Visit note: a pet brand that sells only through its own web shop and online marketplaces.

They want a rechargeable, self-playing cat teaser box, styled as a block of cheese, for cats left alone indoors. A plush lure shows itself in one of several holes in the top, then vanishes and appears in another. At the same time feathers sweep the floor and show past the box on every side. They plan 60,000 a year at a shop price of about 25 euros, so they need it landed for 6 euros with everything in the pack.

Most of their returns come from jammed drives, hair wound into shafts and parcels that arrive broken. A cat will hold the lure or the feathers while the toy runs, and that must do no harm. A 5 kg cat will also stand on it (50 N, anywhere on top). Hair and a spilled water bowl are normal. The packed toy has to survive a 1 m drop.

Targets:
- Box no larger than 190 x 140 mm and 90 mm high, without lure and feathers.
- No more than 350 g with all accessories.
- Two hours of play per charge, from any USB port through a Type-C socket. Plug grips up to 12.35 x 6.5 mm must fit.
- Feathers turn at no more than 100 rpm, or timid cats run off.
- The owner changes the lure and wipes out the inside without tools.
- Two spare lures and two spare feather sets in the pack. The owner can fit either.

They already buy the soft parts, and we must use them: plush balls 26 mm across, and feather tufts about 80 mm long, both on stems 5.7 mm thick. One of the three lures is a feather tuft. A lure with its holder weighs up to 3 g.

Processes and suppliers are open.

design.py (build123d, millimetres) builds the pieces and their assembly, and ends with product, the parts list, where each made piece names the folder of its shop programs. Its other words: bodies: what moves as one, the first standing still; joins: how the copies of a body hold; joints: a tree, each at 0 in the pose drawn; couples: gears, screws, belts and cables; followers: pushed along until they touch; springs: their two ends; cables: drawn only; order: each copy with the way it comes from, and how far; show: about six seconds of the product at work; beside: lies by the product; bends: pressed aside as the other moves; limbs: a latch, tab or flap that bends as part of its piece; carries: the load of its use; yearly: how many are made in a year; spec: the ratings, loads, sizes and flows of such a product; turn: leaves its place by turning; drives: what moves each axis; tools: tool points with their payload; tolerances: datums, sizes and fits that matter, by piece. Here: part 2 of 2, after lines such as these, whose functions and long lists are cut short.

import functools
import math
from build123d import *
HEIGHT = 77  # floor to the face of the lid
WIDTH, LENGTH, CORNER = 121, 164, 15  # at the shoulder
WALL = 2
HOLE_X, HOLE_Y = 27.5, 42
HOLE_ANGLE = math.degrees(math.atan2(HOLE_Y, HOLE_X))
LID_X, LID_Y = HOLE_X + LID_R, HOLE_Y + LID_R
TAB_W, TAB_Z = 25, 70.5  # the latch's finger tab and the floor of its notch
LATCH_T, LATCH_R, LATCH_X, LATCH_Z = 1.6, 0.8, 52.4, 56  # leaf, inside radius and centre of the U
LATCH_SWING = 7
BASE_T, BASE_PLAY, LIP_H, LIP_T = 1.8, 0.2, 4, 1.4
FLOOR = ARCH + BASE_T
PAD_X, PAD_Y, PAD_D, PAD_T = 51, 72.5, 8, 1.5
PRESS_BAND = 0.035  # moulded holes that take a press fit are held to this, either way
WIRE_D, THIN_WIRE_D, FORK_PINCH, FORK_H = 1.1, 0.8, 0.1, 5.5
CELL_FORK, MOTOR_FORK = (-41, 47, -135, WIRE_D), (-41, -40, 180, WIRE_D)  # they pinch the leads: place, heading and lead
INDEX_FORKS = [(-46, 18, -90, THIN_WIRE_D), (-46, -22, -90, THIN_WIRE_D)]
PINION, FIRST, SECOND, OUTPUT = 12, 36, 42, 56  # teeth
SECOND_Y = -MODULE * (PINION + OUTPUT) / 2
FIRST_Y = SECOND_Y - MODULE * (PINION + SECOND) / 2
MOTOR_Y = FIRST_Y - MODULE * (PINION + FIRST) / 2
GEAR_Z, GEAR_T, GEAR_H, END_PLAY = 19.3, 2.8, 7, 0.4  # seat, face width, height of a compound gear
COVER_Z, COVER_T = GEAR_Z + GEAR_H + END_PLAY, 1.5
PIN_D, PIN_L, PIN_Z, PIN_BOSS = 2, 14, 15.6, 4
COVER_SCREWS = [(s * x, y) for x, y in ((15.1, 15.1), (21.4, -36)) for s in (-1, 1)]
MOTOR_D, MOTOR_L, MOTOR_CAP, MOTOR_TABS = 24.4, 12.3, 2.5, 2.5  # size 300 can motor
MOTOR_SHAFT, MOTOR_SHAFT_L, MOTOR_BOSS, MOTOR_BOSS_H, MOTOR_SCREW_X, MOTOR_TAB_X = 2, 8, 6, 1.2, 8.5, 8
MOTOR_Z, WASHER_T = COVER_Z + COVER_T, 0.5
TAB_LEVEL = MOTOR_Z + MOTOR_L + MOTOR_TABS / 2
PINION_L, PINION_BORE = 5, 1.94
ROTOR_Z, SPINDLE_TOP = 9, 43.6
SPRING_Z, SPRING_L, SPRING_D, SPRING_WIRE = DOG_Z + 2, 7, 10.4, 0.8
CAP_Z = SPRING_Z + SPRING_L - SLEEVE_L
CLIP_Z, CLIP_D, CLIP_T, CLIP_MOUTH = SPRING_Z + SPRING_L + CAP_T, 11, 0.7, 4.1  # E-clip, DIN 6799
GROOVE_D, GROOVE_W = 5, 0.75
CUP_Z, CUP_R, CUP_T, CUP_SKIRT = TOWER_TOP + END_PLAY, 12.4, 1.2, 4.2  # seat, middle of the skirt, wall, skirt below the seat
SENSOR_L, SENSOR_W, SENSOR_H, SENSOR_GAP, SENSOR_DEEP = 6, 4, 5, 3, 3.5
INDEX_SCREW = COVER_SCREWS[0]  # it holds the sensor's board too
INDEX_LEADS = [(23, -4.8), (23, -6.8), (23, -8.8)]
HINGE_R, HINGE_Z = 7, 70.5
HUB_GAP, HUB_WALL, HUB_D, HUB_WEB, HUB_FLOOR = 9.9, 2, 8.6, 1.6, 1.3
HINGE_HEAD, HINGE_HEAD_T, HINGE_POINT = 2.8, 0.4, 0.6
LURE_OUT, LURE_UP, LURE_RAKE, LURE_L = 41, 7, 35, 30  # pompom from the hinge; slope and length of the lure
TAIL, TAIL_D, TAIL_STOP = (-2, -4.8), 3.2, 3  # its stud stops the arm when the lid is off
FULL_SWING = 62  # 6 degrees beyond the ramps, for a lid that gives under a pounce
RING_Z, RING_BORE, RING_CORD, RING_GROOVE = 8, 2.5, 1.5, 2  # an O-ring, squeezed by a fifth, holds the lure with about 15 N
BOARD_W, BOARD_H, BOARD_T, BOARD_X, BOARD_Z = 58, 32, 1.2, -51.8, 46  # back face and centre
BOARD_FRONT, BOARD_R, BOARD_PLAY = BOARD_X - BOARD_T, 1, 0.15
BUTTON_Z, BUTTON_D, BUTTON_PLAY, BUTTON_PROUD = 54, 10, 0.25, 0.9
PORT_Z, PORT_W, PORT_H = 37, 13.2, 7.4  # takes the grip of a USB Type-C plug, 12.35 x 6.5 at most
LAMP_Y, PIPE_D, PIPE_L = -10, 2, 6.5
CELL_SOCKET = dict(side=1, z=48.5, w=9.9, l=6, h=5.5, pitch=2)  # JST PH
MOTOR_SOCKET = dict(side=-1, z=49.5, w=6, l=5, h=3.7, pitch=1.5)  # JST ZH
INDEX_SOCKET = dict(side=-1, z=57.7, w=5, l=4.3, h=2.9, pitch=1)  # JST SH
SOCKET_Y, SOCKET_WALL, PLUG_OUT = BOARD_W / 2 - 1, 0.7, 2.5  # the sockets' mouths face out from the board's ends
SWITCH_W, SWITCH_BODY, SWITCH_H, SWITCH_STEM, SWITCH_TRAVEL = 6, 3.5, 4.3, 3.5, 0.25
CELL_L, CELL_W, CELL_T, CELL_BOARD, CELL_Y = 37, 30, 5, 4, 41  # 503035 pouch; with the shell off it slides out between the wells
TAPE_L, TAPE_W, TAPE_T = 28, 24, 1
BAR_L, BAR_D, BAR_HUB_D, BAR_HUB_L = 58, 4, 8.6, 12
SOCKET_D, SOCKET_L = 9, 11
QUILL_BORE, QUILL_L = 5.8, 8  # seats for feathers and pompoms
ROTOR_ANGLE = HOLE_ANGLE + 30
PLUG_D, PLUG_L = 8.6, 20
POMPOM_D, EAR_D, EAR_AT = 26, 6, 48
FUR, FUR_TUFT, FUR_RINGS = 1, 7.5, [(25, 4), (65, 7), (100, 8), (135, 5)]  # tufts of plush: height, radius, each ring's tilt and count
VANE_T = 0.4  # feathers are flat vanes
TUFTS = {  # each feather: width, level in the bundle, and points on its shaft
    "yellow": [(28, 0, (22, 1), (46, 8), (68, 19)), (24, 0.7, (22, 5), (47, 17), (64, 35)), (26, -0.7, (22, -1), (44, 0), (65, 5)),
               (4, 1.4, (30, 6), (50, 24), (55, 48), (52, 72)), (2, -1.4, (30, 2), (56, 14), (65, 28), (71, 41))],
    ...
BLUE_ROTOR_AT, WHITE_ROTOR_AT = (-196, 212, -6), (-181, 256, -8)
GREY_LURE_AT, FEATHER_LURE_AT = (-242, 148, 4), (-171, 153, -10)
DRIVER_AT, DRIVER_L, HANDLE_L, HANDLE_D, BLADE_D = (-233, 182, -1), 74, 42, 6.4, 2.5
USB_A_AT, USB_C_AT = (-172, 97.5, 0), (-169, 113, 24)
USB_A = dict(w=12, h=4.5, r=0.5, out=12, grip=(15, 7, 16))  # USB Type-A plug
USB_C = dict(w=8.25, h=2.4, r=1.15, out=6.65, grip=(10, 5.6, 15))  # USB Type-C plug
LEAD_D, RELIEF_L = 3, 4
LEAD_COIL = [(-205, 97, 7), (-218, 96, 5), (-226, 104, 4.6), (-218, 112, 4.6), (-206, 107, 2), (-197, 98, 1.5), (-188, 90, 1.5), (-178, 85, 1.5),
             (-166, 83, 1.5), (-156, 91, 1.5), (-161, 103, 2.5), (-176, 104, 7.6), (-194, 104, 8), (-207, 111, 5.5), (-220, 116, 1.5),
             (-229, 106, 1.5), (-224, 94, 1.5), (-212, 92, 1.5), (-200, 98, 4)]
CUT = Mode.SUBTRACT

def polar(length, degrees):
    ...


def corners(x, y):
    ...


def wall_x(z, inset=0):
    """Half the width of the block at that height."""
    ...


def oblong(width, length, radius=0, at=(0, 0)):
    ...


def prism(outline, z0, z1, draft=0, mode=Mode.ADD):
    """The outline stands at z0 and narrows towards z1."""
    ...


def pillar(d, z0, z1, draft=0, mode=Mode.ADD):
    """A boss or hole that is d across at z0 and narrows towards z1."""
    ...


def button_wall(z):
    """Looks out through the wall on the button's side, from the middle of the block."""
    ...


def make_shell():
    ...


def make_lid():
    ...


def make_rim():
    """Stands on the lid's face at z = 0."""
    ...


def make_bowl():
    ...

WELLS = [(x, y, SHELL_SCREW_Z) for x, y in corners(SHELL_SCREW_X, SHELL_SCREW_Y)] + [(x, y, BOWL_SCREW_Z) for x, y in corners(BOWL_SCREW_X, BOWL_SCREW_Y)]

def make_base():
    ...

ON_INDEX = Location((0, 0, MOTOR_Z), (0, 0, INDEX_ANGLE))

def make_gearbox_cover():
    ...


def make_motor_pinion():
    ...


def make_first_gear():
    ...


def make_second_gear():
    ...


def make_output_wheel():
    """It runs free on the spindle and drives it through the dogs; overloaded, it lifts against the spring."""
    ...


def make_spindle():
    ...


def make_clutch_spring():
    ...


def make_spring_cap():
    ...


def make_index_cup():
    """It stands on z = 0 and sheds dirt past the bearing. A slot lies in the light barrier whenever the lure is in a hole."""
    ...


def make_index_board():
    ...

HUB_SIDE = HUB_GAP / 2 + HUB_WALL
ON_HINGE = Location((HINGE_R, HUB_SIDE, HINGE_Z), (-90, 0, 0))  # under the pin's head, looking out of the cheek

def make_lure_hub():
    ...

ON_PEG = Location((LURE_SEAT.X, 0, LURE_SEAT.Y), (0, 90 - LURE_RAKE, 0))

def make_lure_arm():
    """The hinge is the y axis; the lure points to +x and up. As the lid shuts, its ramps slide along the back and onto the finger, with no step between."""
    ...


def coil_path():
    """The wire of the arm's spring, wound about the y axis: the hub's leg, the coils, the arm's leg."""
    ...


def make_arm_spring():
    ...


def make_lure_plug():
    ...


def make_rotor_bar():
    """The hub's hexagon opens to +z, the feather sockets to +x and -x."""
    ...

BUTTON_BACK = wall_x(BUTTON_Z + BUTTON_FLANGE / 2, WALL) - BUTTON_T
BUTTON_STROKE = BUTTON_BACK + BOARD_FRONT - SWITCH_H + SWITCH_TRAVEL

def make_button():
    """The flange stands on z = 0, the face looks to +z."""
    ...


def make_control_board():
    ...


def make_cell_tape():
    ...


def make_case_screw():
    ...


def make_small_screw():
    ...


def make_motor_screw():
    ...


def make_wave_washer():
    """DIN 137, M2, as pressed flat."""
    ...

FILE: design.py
def make_e_clip():
    """DIN 6799, open to +x."""
    with BuildPart() as clip:
        pillar(CLIP_D, 0, CLIP_T)
        pillar(GROOVE_D, 0, CLIP_T, mode=CUT)
        prism(oblong(CLIP_D / 2, CLIP_MOUTH, at=(CLIP_D / 4, 0)), 0, CLIP_T, mode=CUT)
    return clip.part


def make_o_ring():
    with BuildPart() as ring:
        Torus((RING_BORE + RING_CORD) / 2, RING_CORD / 2)
    return ring.part


def make_pin():
    with BuildPart() as pin:
        pillar(PIN_D, 0, PIN_L)
        chamfer(pin.edges().filter_by(GeomType.CIRCLE), 0.2)
    return pin.part


def make_hinge_pin():
    """Its point finds the holes, its head stops on the hub's cheek at z = 0, and the knurl under the head bites there."""
    with BuildPart() as pin:
        pillar(HINGE_HEAD, 0, HINGE_HEAD_T)
        pillar(PIN_D, 0, HINGE_POINT - PIN_L)
        pillar(PIN_D, HINGE_POINT - PIN_L, -PIN_L, 35)
        with PolarLocations(PIN_D / 2 - 0.115, 12):
            pillar(0.3, -0.2, 0.1 - HUB_WALL)
    return pin.part


def make_light_pipe():
    """The head's underside is z = 0, the pipe runs to -z, and four crush ribs hold it in the wall."""
    with BuildPart() as pipe:
        pillar(PIPE_D, 0, 0.5 - PIPE_L)
        pillar(PIPE_D, 0.5 - PIPE_L, -PIPE_L, 30)
        pillar(PIPE_D + 1.2, 0, 0.6, 30)
        with PolarLocations(PIPE_D / 2 - 0.15, 4):
            pillar(0.4, 0, -WALL)
    return pipe.part


def make_index_sensor():
    """Its light crosses the gap along x."""
    with BuildPart() as sensor:
        prism(oblong(SENSOR_L, SENSOR_W), 0, SENSOR_H)
        prism(oblong(SENSOR_GAP, SENSOR_W), SENSOR_H - SENSOR_DEEP, SENSOR_H, mode=CUT)
    return sensor.part


def make_foot_pad():
    with BuildPart() as pad:
        pillar(PAD_D, 0, -PAD_T, 23)
    return pad.part


def make_motor():
    """The face lies on z = 0, the can at -z."""
    with BuildPart() as motor:
        pillar(MOTOR_D, 0, MOTOR_CAP - MOTOR_L)
        fillet(motor.edges().group_by(Axis.Z)[-1], 0.9)
        pillar(MOTOR_D - 1, MOTOR_CAP - MOTOR_L, -MOTOR_L)
        pillar(MOTOR_BOSS, MOTOR_BOSS_H, -MOTOR_L - MOTOR_TABS / 2)
        pillar(MOTOR_SHAFT + 0.04, MOTOR_BOSS_H, -MOTOR_BOSS_H - 1, mode=CUT)
        for side in (-1, 1):
            prism(oblong(0.4, 2.4, at=(side * MOTOR_TAB_X, 0)), -MOTOR_L, -MOTOR_L - MOTOR_TABS)
            with Locations((side * MOTOR_SCREW_X, 0)):
                pillar(2, 0, -3, mode=CUT)
    return motor.part


def make_motor_shaft():
    with BuildPart() as shaft:
        pillar(MOTOR_SHAFT, -MOTOR_BOSS_H - 0.9, MOTOR_SHAFT_L)
        chamfer(shaft.edges().group_by(Axis.Z)[-1], 0.2)
    return shaft.part


def make_motor_capacitor():
    """A ceramic disc whose leads end on the motor's tabs, at +x and -x."""
    reach = MOTOR_TAB_X - 0.2
    with BuildPart() as capacitor:
        with Locations((0, -6.5)):
            pillar(4.6, -0.9, 0.9)
        fillet(capacitor.edges().filter_by(GeomType.CIRCLE), 0.7)
        for side in (-1, 1):
            with BuildLine() as lead:
                FilletPolyline((side, -6.5), (side * 4.5, -6.5), (side * (reach - 1.5), -0.6), (side * reach, -0.6), radius=0.8)
            with BuildSketch(Plane(lead.line @ 0, z_dir=lead.line % 0)):
                Circle(0.25)
            sweep(path=lead.line)
    return capacitor.part


def make_cell():
    """The protection board lies at -x."""
    with BuildPart() as cell:
        prism(oblong(CELL_L - CELL_BOARD, CELL_W, at=(CELL_BOARD / 2, 0)), 0, CELL_T)
        fillet(cell.edges().filter_by(Axis.X), 1.8)
    return cell.part


def make_cell_protection():
    with BuildPart() as board:
        prism(oblong(CELL_BOARD, CELL_W - 1.5, at=((CELL_BOARD - CELL_L) / 2, 0)), 1.2, CELL_T - 1.2)
        fillet(board.faces().sort_by(Axis.X)[0].edges(), 0.5)
    return board.part


def plug_body(w, l, h, play=0):
    """The keyed nose of a wire plug: it runs along y, and its socket's mouth is y = 0."""
    with BuildPart() as nose:
        prism(oblong(w - 2 * SOCKET_WALL + play, l - 1 + PLUG_OUT, at=(0, (l - 1 - PLUG_OUT) / 2)), SOCKET_WALL - play / 2, h - SOCKET_WALL + play / 2)
        prism(oblong(1.6 + play, l - 1 + PLUG_OUT, at=(0, (l - 1 - PLUG_OUT) / 2)), h / 2, h + play)
    return nose.part


def wire_socket(w, l, h, **_):
    with BuildPart() as socket:
        prism(oblong(w, l, at=(0, l / 2)), 0, h)
        add(plug_body(w, l, h, -0.03), mode=CUT)
    return socket.part


def make_cell_socket():
    return wire_socket(**CELL_SOCKET)


def make_motor_socket():
    return wire_socket(**MOTOR_SOCKET)


def make_index_socket():
    return wire_socket(**INDEX_SOCKET)


def make_index_plug():
    return plug_body(*(INDEX_SOCKET[k] for k in "wlh"))


def make_cell_plug():
    return plug_body(*(CELL_SOCKET[k] for k in "wlh"))


def make_motor_plug():
    return plug_body(*(MOTOR_SOCKET[k] for k in "wlh"))


def make_charging_socket():
    """USB Type-C receptacle, upright: mouth 8.34 x 2.56, tongue 6.69 x 0.7."""
    with BuildPart() as socket:
        prism(oblong(8.94, 3.16, 1.5), 0, 5.5)
        prism(oblong(8.34, 2.56, 1.2), 0.6, 5.5, mode=CUT)
        prism(oblong(6.69, 0.7), 0.6, 5)
    return socket.part


def make_switch_body():
    with BuildPart() as body:
        prism(oblong(SWITCH_W, SWITCH_W), 0, SWITCH_BODY)
        pillar(SWITCH_STEM + 0.1, SWITCH_BODY, SWITCH_BODY - 1 - SWITCH_TRAVEL, mode=CUT)
        for x, y in corners(3.7, 2.25):
            prism(oblong(1.6, 0.7, at=(x, y)), 0, 0.3)
    return body.part


def make_switch_plunger():
    with BuildPart() as plunger:
        pillar(SWITCH_STEM, SWITCH_BODY - 1, SWITCH_H)
        chamfer(plunger.edges().group_by(Axis.Z)[-1], 0.15)
    return plunger.part


@functools.cache
def make_pompom():
    """Its stem is glued into the plug, whose end is the origin."""
    core = POMPOM_D / 2 - FUR
    with BuildPart() as pompom:
        with Locations((0, 0, LURE_L)):
            Sphere(core)
            for tilt, count in FUR_RINGS:
                for n in range(count):
                    with Locations(Rot(0, 0, 360 * (n + 0.5) / count) * Rot(0, tilt, 0) * Location((0, 0, POMPOM_D / 2 - FUR_TUFT))):
                        Sphere(FUR_TUFT)
        pillar(PLUG_D + 0.2, 0, PLUG_L + 0.1, mode=CUT)
        pillar(QUILL_BORE - 0.1, PLUG_L - QUILL_L + 0.5, LURE_L)
    return pompom.part


def make_pompom_ear():
    """A felt ear, sewn into the fur."""
    with BuildPart() as ear:
        with BuildSketch(Plane.XZ):
            with Locations(polar(POMPOM_D / 2 + 0.2 - EAR_D / 2, 90 - EAR_AT) + Vector(0, LURE_L)):
                Circle(EAR_D / 2)
        extrude(amount=1, both=True)
        add(make_pompom(), mode=CUT)
    return ear.part


def vane(width, level, *points):
    """One feather, lying flat: its quill starts in the binding, and its barbs sweep towards the tip."""
    shaft = Edge.make_spline([Vector(0, 0), *map(Vector, points)], [Vector(1, 0), Vector(points[-1]) - Vector(points[-2])])
    barbs, sides = max(round(shaft.length / 4), 6), {1: [], -1: []}
    for n in range(1, barbs):
        t = n / barbs
        place, along = shaft @ t, shaft % t
        across, half = Vector(-along.Y, along.X), 0.5 + width / 2 * math.sin(math.pi * t**0.8) ** 0.8
        for side, edge in sides.items():
            edge += [place + across * side * half * 0.6, place + across * side * half + along * min(0.3 * half, 2.5)]
    root = [Vector(-1, 0.6), Vector(-1, -0.6)]
    outline = Face(Wire.make_polygon([*root, *sides[-1], shaft @ 1, *sides[1][::-1]]))
    return Solid.extrude(outline, (0, 0, VANE_T)).moved(Location((0, 0, level - VANE_T / 2)))


def binding(mode=Mode.ADD):
    with Locations(Rot(0, -90, 0)):
        pillar(QUILL_BORE - 0.1, 0, QUILL_L - 0.5, mode=mode)


def tuft(name):
    """Feathers bound at the quills; the binding runs from the socket's mouth, the origin, to -x."""
    with BuildPart() as feathers:
        add([vane(*feather) for feather in TUFTS[name]])
        binding(CUT if name.endswith("under") else Mode.ADD)
    return feathers.part


def make_yellow_tuft():
    return tuft("yellow")


def make_left_tuft():
    return tuft("left")


def make_left_plume():
    return tuft("left under")


def make_right_tuft():
    return tuft("right")


def make_right_plume():
    return tuft("right under")


def make_left_green_tuft():
    return tuft("green left")


def make_right_green_tuft():
    return tuft("green right")


def make_lure_tuft():
    return tuft("pink")


def make_lure_plume():
    return tuft("pink under")


def make_screwdriver_handle():
    r = HANDLE_D / 2
    with BuildPart() as handle:
        with BuildSketch(Plane.XY):
            with BuildLine():
                Polyline((0.55 * HANDLE_L, r), (0.5, r), (0, r - 0.5), (0, 0), (HANDLE_L, 0), (HANDLE_L, r - 0.8), (HANDLE_L - 1, r), (0.85 * HANDLE_L, r))
                ThreePointArc((0.85 * HANDLE_L, r), (0.7 * HANDLE_L, r - 0.7), (0.55 * HANDLE_L, r))
            make_face()
        revolve(axis=Axis.X)
    return handle.part


def make_screwdriver_blade():
    """Phillips PH0."""
    with BuildPart() as blade:
        with Locations(Rot(0, 90, 0)):
            pillar(BLADE_D, HANDLE_L, DRIVER_L - 2)
            pillar(BLADE_D, DRIVER_L - 2, DRIVER_L, 26)
            for x, y in corners(1.05, 1.05):
                prism(oblong(1.6, 1.6, at=(x, y)), DRIVER_L - 4, DRIVER_L, mode=CUT)
    return blade.part


def usb_shell(w, h, r, out, **_):
    with BuildPart() as shell:
        prism(oblong(h, w, r), 0, out)
        prism(oblong(h - 0.6, w - 0.6, r - 0.3), out / 4, out, mode=CUT)
    return shell.part


def usb_grip(grip, **_):
    wide, high, long = grip
    with BuildPart() as body:
        prism(oblong(high, wide, 0.3 * high), -long, 0)
        fillet(body.edges().group_by(Axis.Z)[0], 1)
        pillar(LEAD_D + 2, -long, -long - RELIEF_L, 8)
    return body.part


def make_usb_a_shell():
    return usb_shell(**USB_A)


def make_usb_a_grip():
    return usb_grip(**USB_A)


def make_usb_c_shell():
    return usb_shell(**USB_C)


def make_usb_c_grip():
    return usb_grip(**USB_C)


# Places


def lying(x, y, heading, z):
    return Location((x, y, z), (0, 0, heading))


def on_board(y, z):
    return Location((0, y, 0)) * button_wall(z).offset(-BOARD_FRONT).location


def at_mouth(socket):
    return on_board(socket["side"] * SOCKET_Y, socket["z"]) * Rot(0, 0, -90 * socket["side"])


FLIP, ALONG_X = Rot(180, 0, 0), Rot(0, 90, 0)
ON_SPINDLE = Rot(0, 0, HOLE_ANGLE)
ON_ARM = ON_SPINDLE * Location((HINGE_R, 0, HINGE_Z))
ON_LURE = ON_ARM * ON_PEG
ON_MOTOR = Location((0, MOTOR_Y, MOTOR_Z)) * FLIP
ROTOR = lying(0, 0, ROTOR_ANGLE, ROTOR_Z)
BLUE_ROTOR, WHITE_ROTOR = lying(*BLUE_ROTOR_AT, BAR_HUB_L / 2), lying(*WHITE_ROTOR_AT, SOCKET_D / 2)
RIGHT_END, LEFT_END = Location((BAR_L / 2, 0, 0)), Location((-BAR_L / 2, 0, 0), (0, 0, 180))
GREY_LURE = lying(*GREY_LURE_AT, PLUG_D / 2) * Rot(0, math.degrees(math.acos((POMPOM_D - PLUG_D) / 2 / LURE_L)), 0)
FEATHER_LURE = lying(*FEATHER_LURE_AT, PLUG_D / 2)
DRIVER = lying(*DRIVER_AT, HANDLE_D / 2)
PLUG_A = lying(*USB_A_AT, USB_A["grip"][0] / 2) * ALONG_X * Rot(0, 0, 90)
PLUG_C = lying(*USB_C_AT, USB_C["grip"][1] / 2) * ALONG_X
CELL = lying(0, CELL_Y, -90, FLOOR + TAPE_T)
SECOND_TURN = -HOLE_ANGLE * OUTPUT / PINION
FIRST_TURN = -SECOND_TURN * SECOND / PINION
MOTOR_TURN = -FIRST_TURN * FIRST / PINION

if __name__ == "__main__":
    rim, bar, plug, pompom, ear = make_rim(), make_rotor_bar(), make_lure_plug(), make_pompom(), make_pompom_ear()
    case_screw, small_screw, motor_screw = make_case_screw(), make_small_screw(), make_motor_screw()
    pin, washer, pad, yellow_tuft = make_pin(), make_wave_washer(), make_foot_pad(), make_yellow_tuft()
    assembly = Compound(children=[
        Location() * make_base(),  # Base-1
        Location() * make_shell(),  # Shell-1
        Location() * make_lid(),  # Lid-1
        *[Location((x, y, HEIGHT)) * rim for x, y in corners(HOLE_X, HOLE_Y)],  # Rim
        Location() * make_bowl(),  # Bowl-1
        *[Location((x, y, z - BASE_T)) * FLIP * case_screw for x, y, z in WELLS],  # Case screw
        *[Location((x, y, PAD_T)) * pad for x, y in corners(PAD_X, PAD_Y)],  # Foot pad
        Location() * make_gearbox_cover(),  # Gearbox cover-1
        *[Location((*at, MOTOR_Z + BOARD_T * (at == INDEX_SCREW))) * small_screw for at in COVER_SCREWS],  # Cover screw
        ON_INDEX * make_index_board(),  # Index board-1
        ON_INDEX * Location((CUP_R, 0, BOARD_T)) * make_index_sensor(),  # Index sensor-1
        lying(0, 0, HOLE_ANGLE, CUP_Z) * make_index_cup(),  # Index cup-1
        ON_MOTOR * make_motor(),  # Motor-1
        ON_MOTOR * make_motor_shaft(),  # Motor shaft-1
        *[Location((x, MOTOR_Y, COVER_Z)) * FLIP * washer for x in (-MOTOR_SCREW_X, MOTOR_SCREW_X)],  # Motor washer
        *[Location((x, MOTOR_Y, COVER_Z - WASHER_T)) * FLIP * motor_screw for x in (-MOTOR_SCREW_X, MOTOR_SCREW_X)],  # Motor screw
        Location((0, MOTOR_Y, TAB_LEVEL)) * make_motor_capacitor(),  # Motor capacitor-1
        lying(0, MOTOR_Y, MOTOR_TURN, GEAR_Z) * make_motor_pinion(),  # Motor pinion-1
        *[Location((0, y, PIN_Z)) * pin for y in (FIRST_Y, SECOND_Y)],  # Gear pin
        lying(0, FIRST_Y, FIRST_TURN, GEAR_Z) * make_first_gear(),  # First gear-1
        lying(0, SECOND_Y, SECOND_TURN, GEAR_Z) * make_second_gear(),  # Second gear-1
        ON_SPINDLE * make_output_wheel(),  # Output wheel-1
        ON_SPINDLE * make_spindle(),  # Spindle-1
        Location((0, 0, SPRING_Z)) * make_clutch_spring(),  # Clutch spring-1
        Location((0, 0, CAP_Z)) * make_spring_cap(),  # Spring cap-1
        Location((0, 0, CLIP_Z)) * make_e_clip(),  # Clutch clip-1
        ON_SPINDLE * make_lure_hub(),  # Lure hub-1
        Location((0, 0, SPINDLE_TOP + HUB_WEB)) * small_screw,  # Hub screw-1
        ON_SPINDLE * ON_HINGE * make_hinge_pin(),  # Hinge pin-1
        ON_ARM * make_lure_arm(),  # Lure arm-1
        ON_ARM * make_arm_spring(),  # Arm spring-1
        ON_LURE * Location((0, 0, RING_Z)) * make_o_ring(),  # Lure ring-1
        ON_LURE * plug,  # Lure plug-1
        ON_LURE * Rot(0, 0, -90) * pompom,  # Yellow pompom-1
        ON_LURE * Rot(0, 0, -90) * ear,  # Red ear-1
        ROTOR * bar,  # Rotor bar-1
        Location((0, 0, ROTOR_Z - HUB_WEB)) * FLIP * small_screw,  # Rotor screw-1
        *[ROTOR * end * yellow_tuft for end in (RIGHT_END, LEFT_END)],  # Yellow feather tuft
        on_board(0, BOARD_Z) * Location((0, 0, -BOARD_T)) * make_control_board(),  # Control board-1
        on_board(0, PORT_Z) * make_charging_socket(),  # Charging socket-1
        on_board(0, BUTTON_Z) * make_switch_body(),  # Switch body-1
        on_board(0, BUTTON_Z) * make_switch_plunger(),  # Switch plunger-1
        at_mouth(CELL_SOCKET) * make_cell_socket(),  # Cell socket-1
        at_mouth(CELL_SOCKET) * make_cell_plug(),  # Cell plug-1
        at_mouth(MOTOR_SOCKET) * make_motor_socket(),  # Motor socket-1
        at_mouth(MOTOR_SOCKET) * make_motor_plug(),  # Motor plug-1
        at_mouth(INDEX_SOCKET) * make_index_socket(),  # Index socket-1
        at_mouth(INDEX_SOCKET) * make_index_plug(),  # Index plug-1
        button_wall(BUTTON_Z).offset(BUTTON_BACK).location * make_button(),  # Button-1
        Location((0, LAMP_Y, 0)) * button_wall(PORT_Z).offset(wall_x(PORT_Z - PIPE_D)).location * make_light_pipe(),  # Light pipe-1
        CELL * Location((CELL_BOARD / 2, 0, -TAPE_T)) * make_cell_tape(),  # Cell tape-1
        CELL * make_cell(),  # Cell-1
        CELL * make_cell_protection(),  # Cell protection board-1
        BLUE_ROTOR * bar,  # Rotor bar-2
        BLUE_ROTOR * LEFT_END * make_left_tuft(),  # Left feather tuft-1
        BLUE_ROTOR * LEFT_END * make_left_plume(),  # Left turquoise feathers-1
        BLUE_ROTOR * RIGHT_END * make_right_tuft(),  # Right feather tuft-1
        BLUE_ROTOR * RIGHT_END * make_right_plume(),  # Right turquoise feathers-1
        WHITE_ROTOR * Rot(90, 0, 0) * bar,  # White rotor bar-1
        WHITE_ROTOR * LEFT_END * make_left_green_tuft(),  # Left green feather tuft-1
        WHITE_ROTOR * RIGHT_END * make_right_green_tuft(),  # Right green feather tuft-1
        GREY_LURE * plug,  # Lure plug-2
        GREY_LURE * Rot(0, 0, 130) * pompom,  # Grey pompom-1
        *[GREY_LURE * Rot(0, 0, turn) * ear for turn in (130, 40)],  # Green ear
        FEATHER_LURE * ALONG_X * plug,  # Lure plug-3
        FEATHER_LURE * Location((PLUG_L, 0, 0)) * make_lure_tuft(),  # Pink feather tuft-1
        FEATHER_LURE * Location((PLUG_L, 0, 0)) * make_lure_plume(),  # Lime feathers-1
        DRIVER * make_screwdriver_handle(),  # Screwdriver handle-1
        DRIVER * make_screwdriver_blade(),  # Screwdriver blade-1
        PLUG_A * make_usb_a_grip(),  # USB-A grip-1
        PLUG_A * make_usb_a_shell(),  # USB-A shell-1
        PLUG_C * make_usb_c_grip(),  # USB-C grip-1
        PLUG_C * make_usb_c_shell(),  # USB-C shell-1
    ])

BLUE, WHITE = "#3a82cc plastic", "#f1f1ee plastic"
MOTOR = "small brushed DC motor 300, 3.7 V, 4300 rpm"
POUCH = "lithium pouch cell 503035, 3.7 V, 0.5 Ah, with protection board and thermistor, board and tabs lacquered"
SWITCH = "tactile switch 6 x 6 x 4.3, surface mount, 1.6 N"
USB_LEAD = "USB lead, Type-A to Type-C, 0.3 m"
ARM_AXIS = polar(1, HOLE_ANGLE + 90)  # a positive turn presses the lure down
MOTOR_TAPS = [{"male": False, "d": 2, "pitch": 0.4, "from": [x, 0, 0], "to": [x, 0, -3]} for x in (-MOTOR_SCREW_X, MOTOR_SCREW_X)]


def made(folder, material, finish, **more):
    return {"folder": folder, "material": material, "finish": finish, **more}


def bought(name, material, finish, grams, **more):
    return {"bought": name, "material": material, "finish": finish, "grams": grams, **more}


def feathers(name, colour, grams=0.4):
    return bought(name, "feather", colour + " felt", grams, flexible=True)


def copies(name, count):
    return [f"{name}-{n + 1}" for n in range(count)]


def spot(place, x=0, y=0, z=0):
    return list((place * Location((x, y, z))).position)


def press_holes(*places):
    return {"features": [{"at": list(at), "size": [-PRESS_BAND, PRESS_BAND]} for at in places]}


def put(*names, way=(0, 0, 1), travel=40, **more):
    return {"put": list(names), "from": list(way), "travel": travel, **more}


def way_of(place, x=0, y=0, z=0):
    return list(Vector(spot(place, x, y, z)) - place.position)


def wire(colour, d, *points):
    """A lead on the frame, through points that may carry a direction."""
    places = [Vector(p[:3]) for p in points]
    runs = [(places[min(n + 1, len(places) - 1)] - places[max(n - 1, 0)]).normalized() for n in range(len(places))]
    return {"d": d, "finish": colour, "through": [["frame", list(p[:3]), list(p[3:] or run)] for p, run in zip(points, runs)]}


def in_fork(fork, way):
    """Through a fork on the base, one lead over the other; way counts from the middle one."""
    x, y, heading, lead = fork
    along = polar(1, heading)
    return [(*(Vector(x, y, FLOOR + 2 + way * (lead + 0.05)) + along * end), *along) for end in (-3, 3)]


def to_plug(socket, way, beside):
    """Up beside the board and into one way of a plug."""
    x, side, z, end = BOARD_FRONT - socket["h"] / 2, socket["side"], socket["z"] + way * socket["pitch"], SOCKET_Y + PLUG_OUT
    out = beside + way * socket["pitch"]
    return [(x, side * (end + out), z - out, 0, 0, 1), (x, side * end, z, 0, -side, 0)]


def cell_lead(colour, way):
    end, level = CELL_Y + CELL_L / 2, FLOOR + TAPE_T + CELL_T / 2
    return wire(colour, WIRE_D, (way * 1.5, end, level, 0, 1, 0), (-7, end + 4.8 + way, level + way * 1.2, -1, 0, 0), (-28, 59, level + way * 1.2),
                *in_fork(CELL_FORK, way), (-53, 40 + way * 1.5, 28 + way), *to_plug(CELL_SOCKET, way, 7))


def motor_lead(colour, way, *start):
    return wire(colour, WIRE_D, *start, (-27, -38.5, 29 + way * 2), *in_fork(MOTOR_FORK, way), (-52.5 + way * 1.2, -39.5 - way * 1.2, 28), *to_plug(MOTOR_SOCKET, way, 6))


def index_lead(colour, way):
    u, v = INDEX_LEADS[way + 1]
    return wire(colour, THIN_WIRE_D, (*spot(ON_INDEX, u, v, BOARD_T), 0, 0, 1), (*spot(ON_INDEX, u + 4, v, BOARD_T + 4), *way_of(ON_INDEX, 1)),
                (-27, 29 + way, 27 + way), (-40, 28, FLOOR + 3 + way), *in_fork(INDEX_FORKS[0], way), *in_fork(INDEX_FORKS[1], way),
                (-47 + way * 1.2, -37 + way * 0.5, 29), (-52 + way * 1.2, -42 - way, 40), *to_plug(INDEX_SOCKET, way, 11))


FEATHER_SEATS = [  # holder, its tuft, and the mouth of its socket
    ("Rotor bar-1", ["Yellow feather tuft-1"], ROTOR * RIGHT_END), ("Rotor bar-1", ["Yellow feather tuft-2"], ROTOR * LEFT_END),
    ("Rotor bar-2", ["Left feather tuft-1", "Left turquoise feathers-1"], BLUE_ROTOR * LEFT_END),
    ("Rotor bar-2", ["Right feather tuft-1", "Right turquoise feathers-1"], BLUE_ROTOR * RIGHT_END),
    ("White rotor bar-1", ["Left green feather tuft-1"], WHITE_ROTOR * LEFT_END), ("White rotor bar-1", ["Right green feather tuft-1"], WHITE_ROTOR * RIGHT_END),
    ("Lure plug-3", ["Pink feather tuft-1", "Lime feathers-1"], FEATHER_LURE),
]


def feathered(holder):
    steps = [put(*tufts, way=way_of(mouth, 1), travel=15) for name, tufts, mouth in FEATHER_SEATS if name == holder]
    return {"group": holder.lower(), "steps": [{"put": [holder]}, *steps]}


SPARE_LURE = ["Lure plug-2", "Grey pompom-1", *copies("Green ear", 2)]
TOOLS = [["Screwdriver handle-1", "Screwdriver blade-1"], ["USB-A grip-1", "USB-A shell-1"], ["USB-C grip-1", "USB-C shell-1"]]
SPARES = ["Rotor bar-2", "White rotor bar-1", "Lure plug-3"]
OUTWARD, DOWN = (-1, 0, 0), (0, 0, -1)
SOCKETS = ["Cell socket-1", "Motor socket-1", "Index socket-1"]
CASE_SCREWS = copies("Case screw", len(WELLS))

product = {
    "name": "Cheese house interactive cat teaser toy",
    "yearly": 60000,
    "pieces": {
        "Base": made("base", "ABS", BLUE),
        "Shell": made("shell", "ABS", BLUE),
        "Lid": made("lid", "PC", BLUE),
        "Rim": made("rim", "PP", WHITE),
        "Bowl": made("bowl", "ABS", WHITE),
        "Gearbox cover": made("gearbox_cover", "ABS", WHITE),
        "Motor pinion": made("motor_pinion", "acetal (POM)", "white plastic"),
        "First gear": made("first_gear", "PA6", "#e8e2cf plastic"),
        "Second gear": made("second_gear", "acetal (POM)", "white plastic"),
        "Output wheel": made("output_wheel", "PA6", "#e8e2cf plastic"),
        "Spindle": made("spindle", "acetal (POM)", "white plastic"),
        "Spring cap": made("spring_cap", "acetal (POM)", "white plastic"),
        "Clutch spring": made("clutch_spring", "stainless steel 304", "steel"),
        "Lure hub": made("lure_hub", "ABS", WHITE),
        "Lure arm": made("lure_arm", "acetal (POM)", "white plastic"),
        "Arm spring": made("arm_spring", "stainless spring steel 301", "steel", flexible=True),
        "Lure plug": made("lure_plug", "ABS", WHITE),
        "Rotor bar": made("rotor_bar", "ABS", BLUE),
        "White rotor bar": made("rotor_bar", "ABS", WHITE),
        "Button": made("button", "ABS", BLUE),
        "Index cup": made("index_cup", "ABS", "black plastic"),
        "Index board": made("index_board", "FR4", "green plastic"),
        "Control board": made("control_board", "FR4", "green plastic"),
        "Cell tape": made("cell_tape", "foam", "black foam"),
        "Case screw": {"bought": "TAPPING 2.6x10"},
        "Cover screw": {"bought": "TAPPING 2.2x8"},
        "Hub screw": {"bought": "TAPPING 2.2x8"},
        "Rotor screw": {"bought": "TAPPING 2.2x8"},
        "Motor screw": {"bought": "ISO7045 M2x4"},
        "Motor washer": {"bought": "DIN137 M2"},
        "Clutch clip": {"bought": "DIN6799 5"},
        "Lure ring": {"bought": "ORING 2.5x1.5"},
        "Gear pin": {"bought": "ISO2338 2x14"},
        "Hinge pin": bought("headed knurled pin 2 x 14, straight knurl under the head", "steel", "nickel", 0.36),
        "Light pipe": bought("press-in panel light pipe 2 x 6.5 with crush ribs", "pc", "clear", 0.03),
        "Index sensor": bought("slotted optical position sensor (photo-interrupter), 3 mm gap, surface mount, 5 mA", "pc, tinned leads", "black plastic", 0.1),
        "Foot pad": {"bought": "FOOT 8x1.5"},
        "Motor": bought(MOTOR, "steel", "zinc steel", 21.6, threads=MOTOR_TAPS),
        "Motor shaft": bought(MOTOR, "steel", "steel", 0.24),
        "Motor capacitor": bought("ceramic disc capacitor 100 nF 50 V, motor suppression", "ceramic, tinned copper leads", "#c8822d paint", 0.1),
        "Cell": bought(POUCH, "foil pouch, lithium polymer", "silver foil", 8.9),
        "Cell protection board": bought(POUCH, "circuit board under polyimide tape", "yellow tape", 0.5),
        "Charging socket": bought("USB Type-C receptacle, upright, 16 pins, 5 V 3 A", "stainless steel, tinned", "nickel", 0.5),
        "Switch body": bought(SWITCH, "pa6", "black plastic", 0.25),
        "Switch plunger": bought(SWITCH, "pom", "grey plastic", 0.025),
        "Cell socket": bought("JST PH socket S3B-PH-SM4-TB, 2 A", "nylon, tinned brass pins", "#efe9d8 plastic", 0.3),
        "Cell plug": bought("JST PH plug PHR-3, keyed, 2 A", "nylon, tinned contacts", "white plastic", 0.15),
        "Motor socket": bought("JST ZH socket S2B-ZR-SM4A-TF, 1 A", "nylon, tinned brass pins", "#efe9d8 plastic", 0.15),
        "Motor plug": bought("JST ZH plug ZHR-2, keyed, 1 A", "nylon, tinned contacts", "white plastic", 0.08),
        "Index socket": bought("JST SH socket SM03B-SRSS-TB, 1 A", "nylon, tinned brass pins", "#efe9d8 plastic", 0.08),
        "Index plug": bought("JST SH plug SHR-03V-S, keyed, 1 A", "nylon, tinned contacts", "white plastic", 0.04),
        "Yellow pompom": bought("plush pompom 26 mm with felt ear, yellow", "polyester plush, felt", "#e6df3a felt", 0.8),
        "Red ear": bought("plush pompom 26 mm with felt ear, yellow", "felt", "#8f2a14 felt", 0.02),
        "Grey pompom": bought("plush pompom 26 mm with felt ears, grey", "polyester plush, felt", "#6b6866 felt", 0.8),
        "Green ear": bought("plush pompom 26 mm with felt ears, grey", "felt", "#6f9a1e felt", 0.02),
        "Yellow feather tuft": feathers("bound tuft of dyed feathers, yellow", "#c9c52f"),
        "Left feather tuft": feathers("bound tuft of dyed feathers, yellow and turquoise, short", "#b5b028"),
        "Left turquoise feathers": feathers("bound tuft of dyed feathers, yellow and turquoise, short", "#55aaa5", 0.15),
        "Right feather tuft": feathers("bound tuft of dyed feathers, yellow and turquoise, long", "#b5b028"),
        "Right turquoise feathers": feathers("bound tuft of dyed feathers, yellow and turquoise, long", "#45a39c", 0.25),
        "Left green feather tuft": feathers("bound tuft of dyed feathers, green, short", "#7fae22"),
        "Right green feather tuft": feathers("bound tuft of dyed feathers, green, long", "#8db83a"),
        "Pink feather tuft": feathers("bound tuft of dyed marabou, pink and lime", "#ee5c9a", 0.3),
        "Lime feathers": feathers("bound tuft of dyed marabou, pink and lime", "#b3bd58", 0.1),
        "Screwdriver handle": bought("pocket screwdriver PH0", "pp", "black plastic", 1.5),
        "Screwdriver blade": bought("pocket screwdriver PH0", "steel", "steel", 1.1),
        "USB-A grip": bought(USB_LEAD + ", Type-A end", "pvc", "black plastic", 3),
        "USB-A shell": bought(USB_LEAD + ", Type-A end", "steel", "nickel", 1.3),
        "USB-C grip": bought(USB_LEAD + ", Type-C end", "pvc", "black plastic", 1.5),
        "USB-C shell": bought(USB_LEAD + ", Type-C end", "steel", "nickel", 0.4),
    },
    "bodies": {
        "frame": ["Base-1"],
        "spindle": ["Spindle-1", "Output wheel-1", "Clutch spring-1", "Spring cap-1", "Clutch clip-1", "Index cup-1", "Lure hub-1", "Hub screw-1",
                    "Hinge pin-1", "Arm spring-1", "Rotor bar-1", "Rotor screw-1", *copies("Yellow feather tuft", 2)],
        "lure": ["Lure arm-1", "Lure ring-1", "Lure plug-1", "Yellow pompom-1", "Red ear-1"],
        "second gear": ["Second gear-1"],
        "first gear": ["First gear-1"],
        "motor rotor": ["Motor shaft-1", "Motor pinion-1"],
        "button": ["Button-1"],
        "switch": ["Switch plunger-1"],
    },
    "joins": [
        ["Lid-1", "Shell-1", "snap"],
        *[[rim, "Lid-1", "snap"] for rim in copies("Rim", 4)],
        *[[pad, "Base-1", "glue"] for pad in copies("Foot pad", 4)],  # self-adhesive
        ["Motor pinion-1", "Motor shaft-1", "press"], ["Clutch clip-1", "Spindle-1", "snap"], ["Hinge pin-1", "Lure hub-1", "press"],
        # The O-ring lies in the peg's groove, and the lure is pushed over it and pulled off by hand
        ["Lure ring-1", "Lure arm-1", "press"], ["Lure plug-1", "Lure ring-1", "press"],
        ["Light pipe-1", "Shell-1", "press"],
        ["Yellow pompom-1", "Lure plug-1", "glue"], ["Grey pompom-1", "Lure plug-2", "glue"],
        *[[tufts[0], holder, "glue"] for holder, tufts, _ in FEATHER_SEATS],
        ["Cell tape-1", "Base-1", "glue"], ["Cell-1", "Cell tape-1", "glue"],  # self-adhesive foam, from which the cell peels off
        ["Cell protection board-1", "Cell-1", "glue"],  # the cell is sold with it, welded to its tabs, lacquered and taped over
        ["Motor capacitor-1", "Motor-1", "solder"], ["Index sensor-1", "Index board-1", "solder"],
        *[[part, "Control board-1", "solder"] for part in ("Charging socket-1", "Switch body-1", *SOCKETS)],  # then lacquered against water, but not on the sockets' contacts or in the switches
        *[[socket.replace("socket", "plug"), socket, "press"] for socket in SOCKETS],  # friction locks, unplugged by hand
    ],
    "tolerances": {  # the holes that grip the motor's shaft, the hinge pin's knurl and the light pipe's ribs
        "Motor pinion": press_holes((0, 0, PINION_L / 2)),
        "Lure hub": press_holes((HINGE_R, HUB_SIDE - HUB_WALL / 2, HINGE_Z)),
        "Shell": press_holes((-wall_x(PORT_Z, WALL / 2), LAMP_Y, PORT_Z)),
    },

    "joints": [
        {"name": "spindle", "type": "hinge", "on": "frame", "moves": "spindle", "at": [0, 0, GEAR_Z], "axis": [0, 0, 1]},
        {"name": "lure", "type": "hinge", "on": "spindle", "moves": "lure", "at": spot(ON_ARM), "axis": list(ARM_AXIS), "range": [-TAIL_STOP, FULL_SWING]},
        {"name": "second gear", "type": "hinge", "on": "frame", "moves": "second gear", "at": [0, SECOND_Y, GEAR_Z], "axis": [0, 0, 1]},
        {"name": "first gear", "type": "hinge", "on": "frame", "moves": "first gear", "at": [0, FIRST_Y, GEAR_Z], "axis": [0, 0, 1]},
        {"name": "motor rotor", "type": "hinge", "on": "frame", "moves": "motor rotor", "at": [0, MOTOR_Y, MOTOR_Z], "axis": [0, 0, 1]},
        {"name": "button", "type": "slide", "on": "frame", "moves": "button", "at": [-BUTTON_BACK, 0, BUTTON_Z], "axis": [1, 0, 0], "range": [0, BUTTON_STROKE]},
        {"name": "switch", "type": "slide", "on": "frame", "moves": "switch", "at": [BOARD_FRONT - SWITCH_H, 0, BUTTON_Z], "axis": [1, 0, 0], "range": [0, SWITCH_TRAVEL]},
    ],
    "couples": [
        {"follows": "second gear", "drive": "spindle", "ratio": -OUTPUT / PINION, "between": ["Second gear-1", "Output wheel-1"]},
        {"follows": "first gear", "drive": "second gear", "ratio": -SECOND / PINION, "between": ["First gear-1", "Second gear-1"]},
        {"follows": "motor rotor", "drive": "first gear", "ratio": -FIRST / PINION, "between": ["Motor pinion-1", "First gear-1"]},
    ],
    "followers": [
        {"joint": "lure", "between": ["Lure arm-1", "Lid-1"], "toward": -1},
        {"joint": "switch", "between": ["Switch plunger-1", "Button-1"], "toward": -1},
    ],
    "limbs": [{"name": "latch", "of": "Lid-1", "box": [[LATCH_X, -TAB_W / 2, LATCH_Z], [WIDTH / 2 + 1, TAB_W / 2, HEIGHT]],
               "at": [LATCH_X + LATCH_R + LATCH_T / 2, 0, LATCH_Z], "axis": [0, -1, 0], "range": [0, LATCH_SWING]}],
    "springs": [{"copy": "Arm spring-1", "from": ["spindle", spot(ON_ARM, *coil_path()[0] @ 0)], "to": ["lure", spot(ON_ARM, *coil_path()[2] @ 1)]}],
    "bends": [[tuft_name, leg] for tuft_name in copies("Yellow feather tuft", 2) for leg in ("Shell-1", "Base-1")],
    # Through the gears the motor gives 21 mN m at its best efficiency and 87 rpm unloaded; the clutch sets the peak
    "drives": [{"joint": "spindle", "by": ["Motor-1", "Motor shaft-1"], "rated": 0.021, "peak": 0.055, "speed": 520}],
    "tools": [{"on": "Yellow pompom-1", "at": spot(ON_LURE, z=LURE_L), "payload_kg": 0.003}],
    # VBUS, 5 V and at most 0.1 A from the USB Type-C socket, feeds the charger only. Each of the socket's CC pins has 5.1 kOhm to ground.
    # VBAT, 3.7 V 0.5 A from the protected cell by its red and black leads, feeds the controller and the motor bridge; the yellow lead is its thermistor.
    # Motor: bridge of four MOSFETs, 0.4 A at stall, by the blue and white leads; 100 nF lies across its tabs. A resettable fuse of 0.5 A guards against a short.
    # Index sensor: 3.7 V 5 mA from VBAT, switched on while the motor runs, by the orange and brown leads; the green one is its signal.
    # The controller brakes at a slot of the index cup to show the lure. Over 0.2 A in the bridge's shunt for 0.3 s, or no slot for 1 s,
    # means a jam or a held lure: it reverses once, then rests.
    # Button, knock switch and lamps sit on the board; the button stops the bridge. No brake but the shorted motor, no lead across a joint.
    "cables": [
        cell_lead("red pvc", 1), cell_lead("black pvc", 0), cell_lead("yellow pvc", -1),
        motor_lead("blue pvc", -0.5, (-MOTOR_TAB_X - 0.2, MOTOR_Y, TAB_LEVEL, -1, 0.3, 0), (-17, -45, 39.5)),
        motor_lead("white pvc", 0.5, (MOTOR_TAB_X, MOTOR_Y + 1.2, TAB_LEVEL, -0.3, 1, 0), (0, MOTOR_Y + 6, TAB_LEVEL, -1, 0, 0), (-15, -43, 40.5)),
        index_lead("orange pvc", -1), index_lead("green pvc", 0), index_lead("brown pvc", 1),
        wire("black pvc", LEAD_D, (*spot(PLUG_A, z=-USB_A["grip"][2] - RELIEF_L), *way_of(PLUG_A, z=-1)), *LEAD_COIL,
             (*spot(PLUG_C, z=-USB_C["grip"][2] - RELIEF_L), *way_of(PLUG_C, z=1))),
    ],
    "order": [
        {"put": ["Base-1"]},
        put(*copies("Gear pin", 2)),
        put("First gear-1"),
        {"group": "clutch", "steps": [{"put": ["Spindle-1"]}, put("Output wheel-1"), put("Clutch spring-1"), put("Spring cap-1"),
                                      put("Clutch clip-1", way=OUTWARD, travel=12)]},
        put("@clutch"),
        put("Second gear-1"),
        {"group": "suppressed motor", "steps": [{"put": ["Motor-1", "Motor shaft-1"]}, put("Motor capacitor-1")]},
        {"group": "motor", "steps": [{"put": ["Gearbox cover-1"]}, put("@suppressed motor"), put(*copies("Motor washer", 2), way=DOWN),
                                     put(*copies("Motor screw", 2), way=DOWN), put("Motor pinion-1", way=DOWN)]},
        put("@motor"),
        put("Cell tape-1"),
        put("Cell-1", "Cell protection board-1"),
        {"group": "index", "steps": [{"put": ["Index board-1"]}, put("Index sensor-1")]},
        put("@index"),
        put(*copies("Cover screw", len(COVER_SCREWS))),
        put("Index cup-1"),
        {"group": "board", "steps": [{"put": ["Control board-1"]}, put("Charging socket-1", *SOCKETS, way=OUTWARD),
                                     put("Switch body-1", "Switch plunger-1", way=OUTWARD)]},
        put("@board"),
        put("Bowl-1", travel=60),
        put(*CASE_SCREWS[4:], way=DOWN),
        put("Motor plug-1", "Index plug-1", way=(0, -1, 0), travel=10),
        put("Cell plug-1", way=(0, 1, 0), travel=10),
        {"group": "arm", "steps": [{"put": ["Lure arm-1"]}, put("Lure ring-1", way=way_of(ON_LURE, z=1), travel=12), put("Arm spring-1", way=ARM_AXIS, travel=10)]},
        {"group": "hub", "steps": [{"put": ["Lure hub-1"]}, put("@arm"), put("Hinge pin-1", way=ARM_AXIS, travel=15)]},  # pinned on the bench
        put("@hub"),
        put("Hub screw-1"),
        {"group": "shell", "steps": [{"put": ["Shell-1"]}, put("Button-1", way=(1, 0, 0), travel=10)]},
        put("@shell", travel=90),
        put(*CASE_SCREWS[:4], way=DOWN, travel=60),
        put("Light pipe-1", way=OUTWARD, travel=10),
        {"group": "lure", "steps": [{"put": ["Lure plug-1"]}, put("Yellow pompom-1", "Red ear-1", way=way_of(ON_LURE, z=1), travel=15)]},
        put("@lure", way=way_of(ON_LURE, z=1)),
        {"group": "lid", "steps": [{"put": ["Lid-1"]}, put(*copies("Rim", 4), travel=10)]},
        {"put": ["@lid"], "turn": {"at": [-LID_X, 0, HEIGHT], "axis": [0, -1, 0], "angle": 20}, "path": [[3, 0, 1.1], [0, 0, 40]]},
        put(*copies("Foot pad", 4), way=DOWN, travel=10),
        feathered("Rotor bar-1"),
        put("@rotor bar-1", way=DOWN),
        put("Rotor screw-1", way=DOWN),
        *[step for holder in SPARES for step in (feathered(holder), put("@" + holder.lower()))],
        {"group": "spare lure", "steps": [{"put": SPARE_LURE[:1]}, put(*SPARE_LURE[1:], way=way_of(GREY_LURE, z=1), travel=15)]},
        put("@spare lure"),
        *[put(*tool) for tool in TOOLS],
    ],
    "beside": [*SPARES, *SPARE_LURE, *[name for holder, tufts, _ in FEATHER_SEATS if holder in SPARES for name in tufts], *sum(TOOLS, [])],
    "show": [
        {"move": {"button": BUTTON_STROKE}, "seconds": 0.2}, {"move": {"button": 0}, "seconds": 0.2}, {"light": True, "seconds": 0.2},
        {"move": {"spindle": 180 - 2 * HOLE_ANGLE}, "seconds": 0.9},
        {"move": {"spindle": 180}, "seconds": 1.1},
        {"move": {"spindle": 360 - 2 * HOLE_ANGLE}, "seconds": 0.9},
        {"move": {"spindle": 360}, "seconds": 1.1},
        {"move": {"spindle": 0}, "seconds": 1.8},
    ],
    "carries": [{"on": ["Lid-1"], "newtons": 50}],  # a whole cat
    "spec": {"grams": 319, "volts": 3.7, "watts": 0.6, "run_hours": 2, "use": "indoor toy"},
}
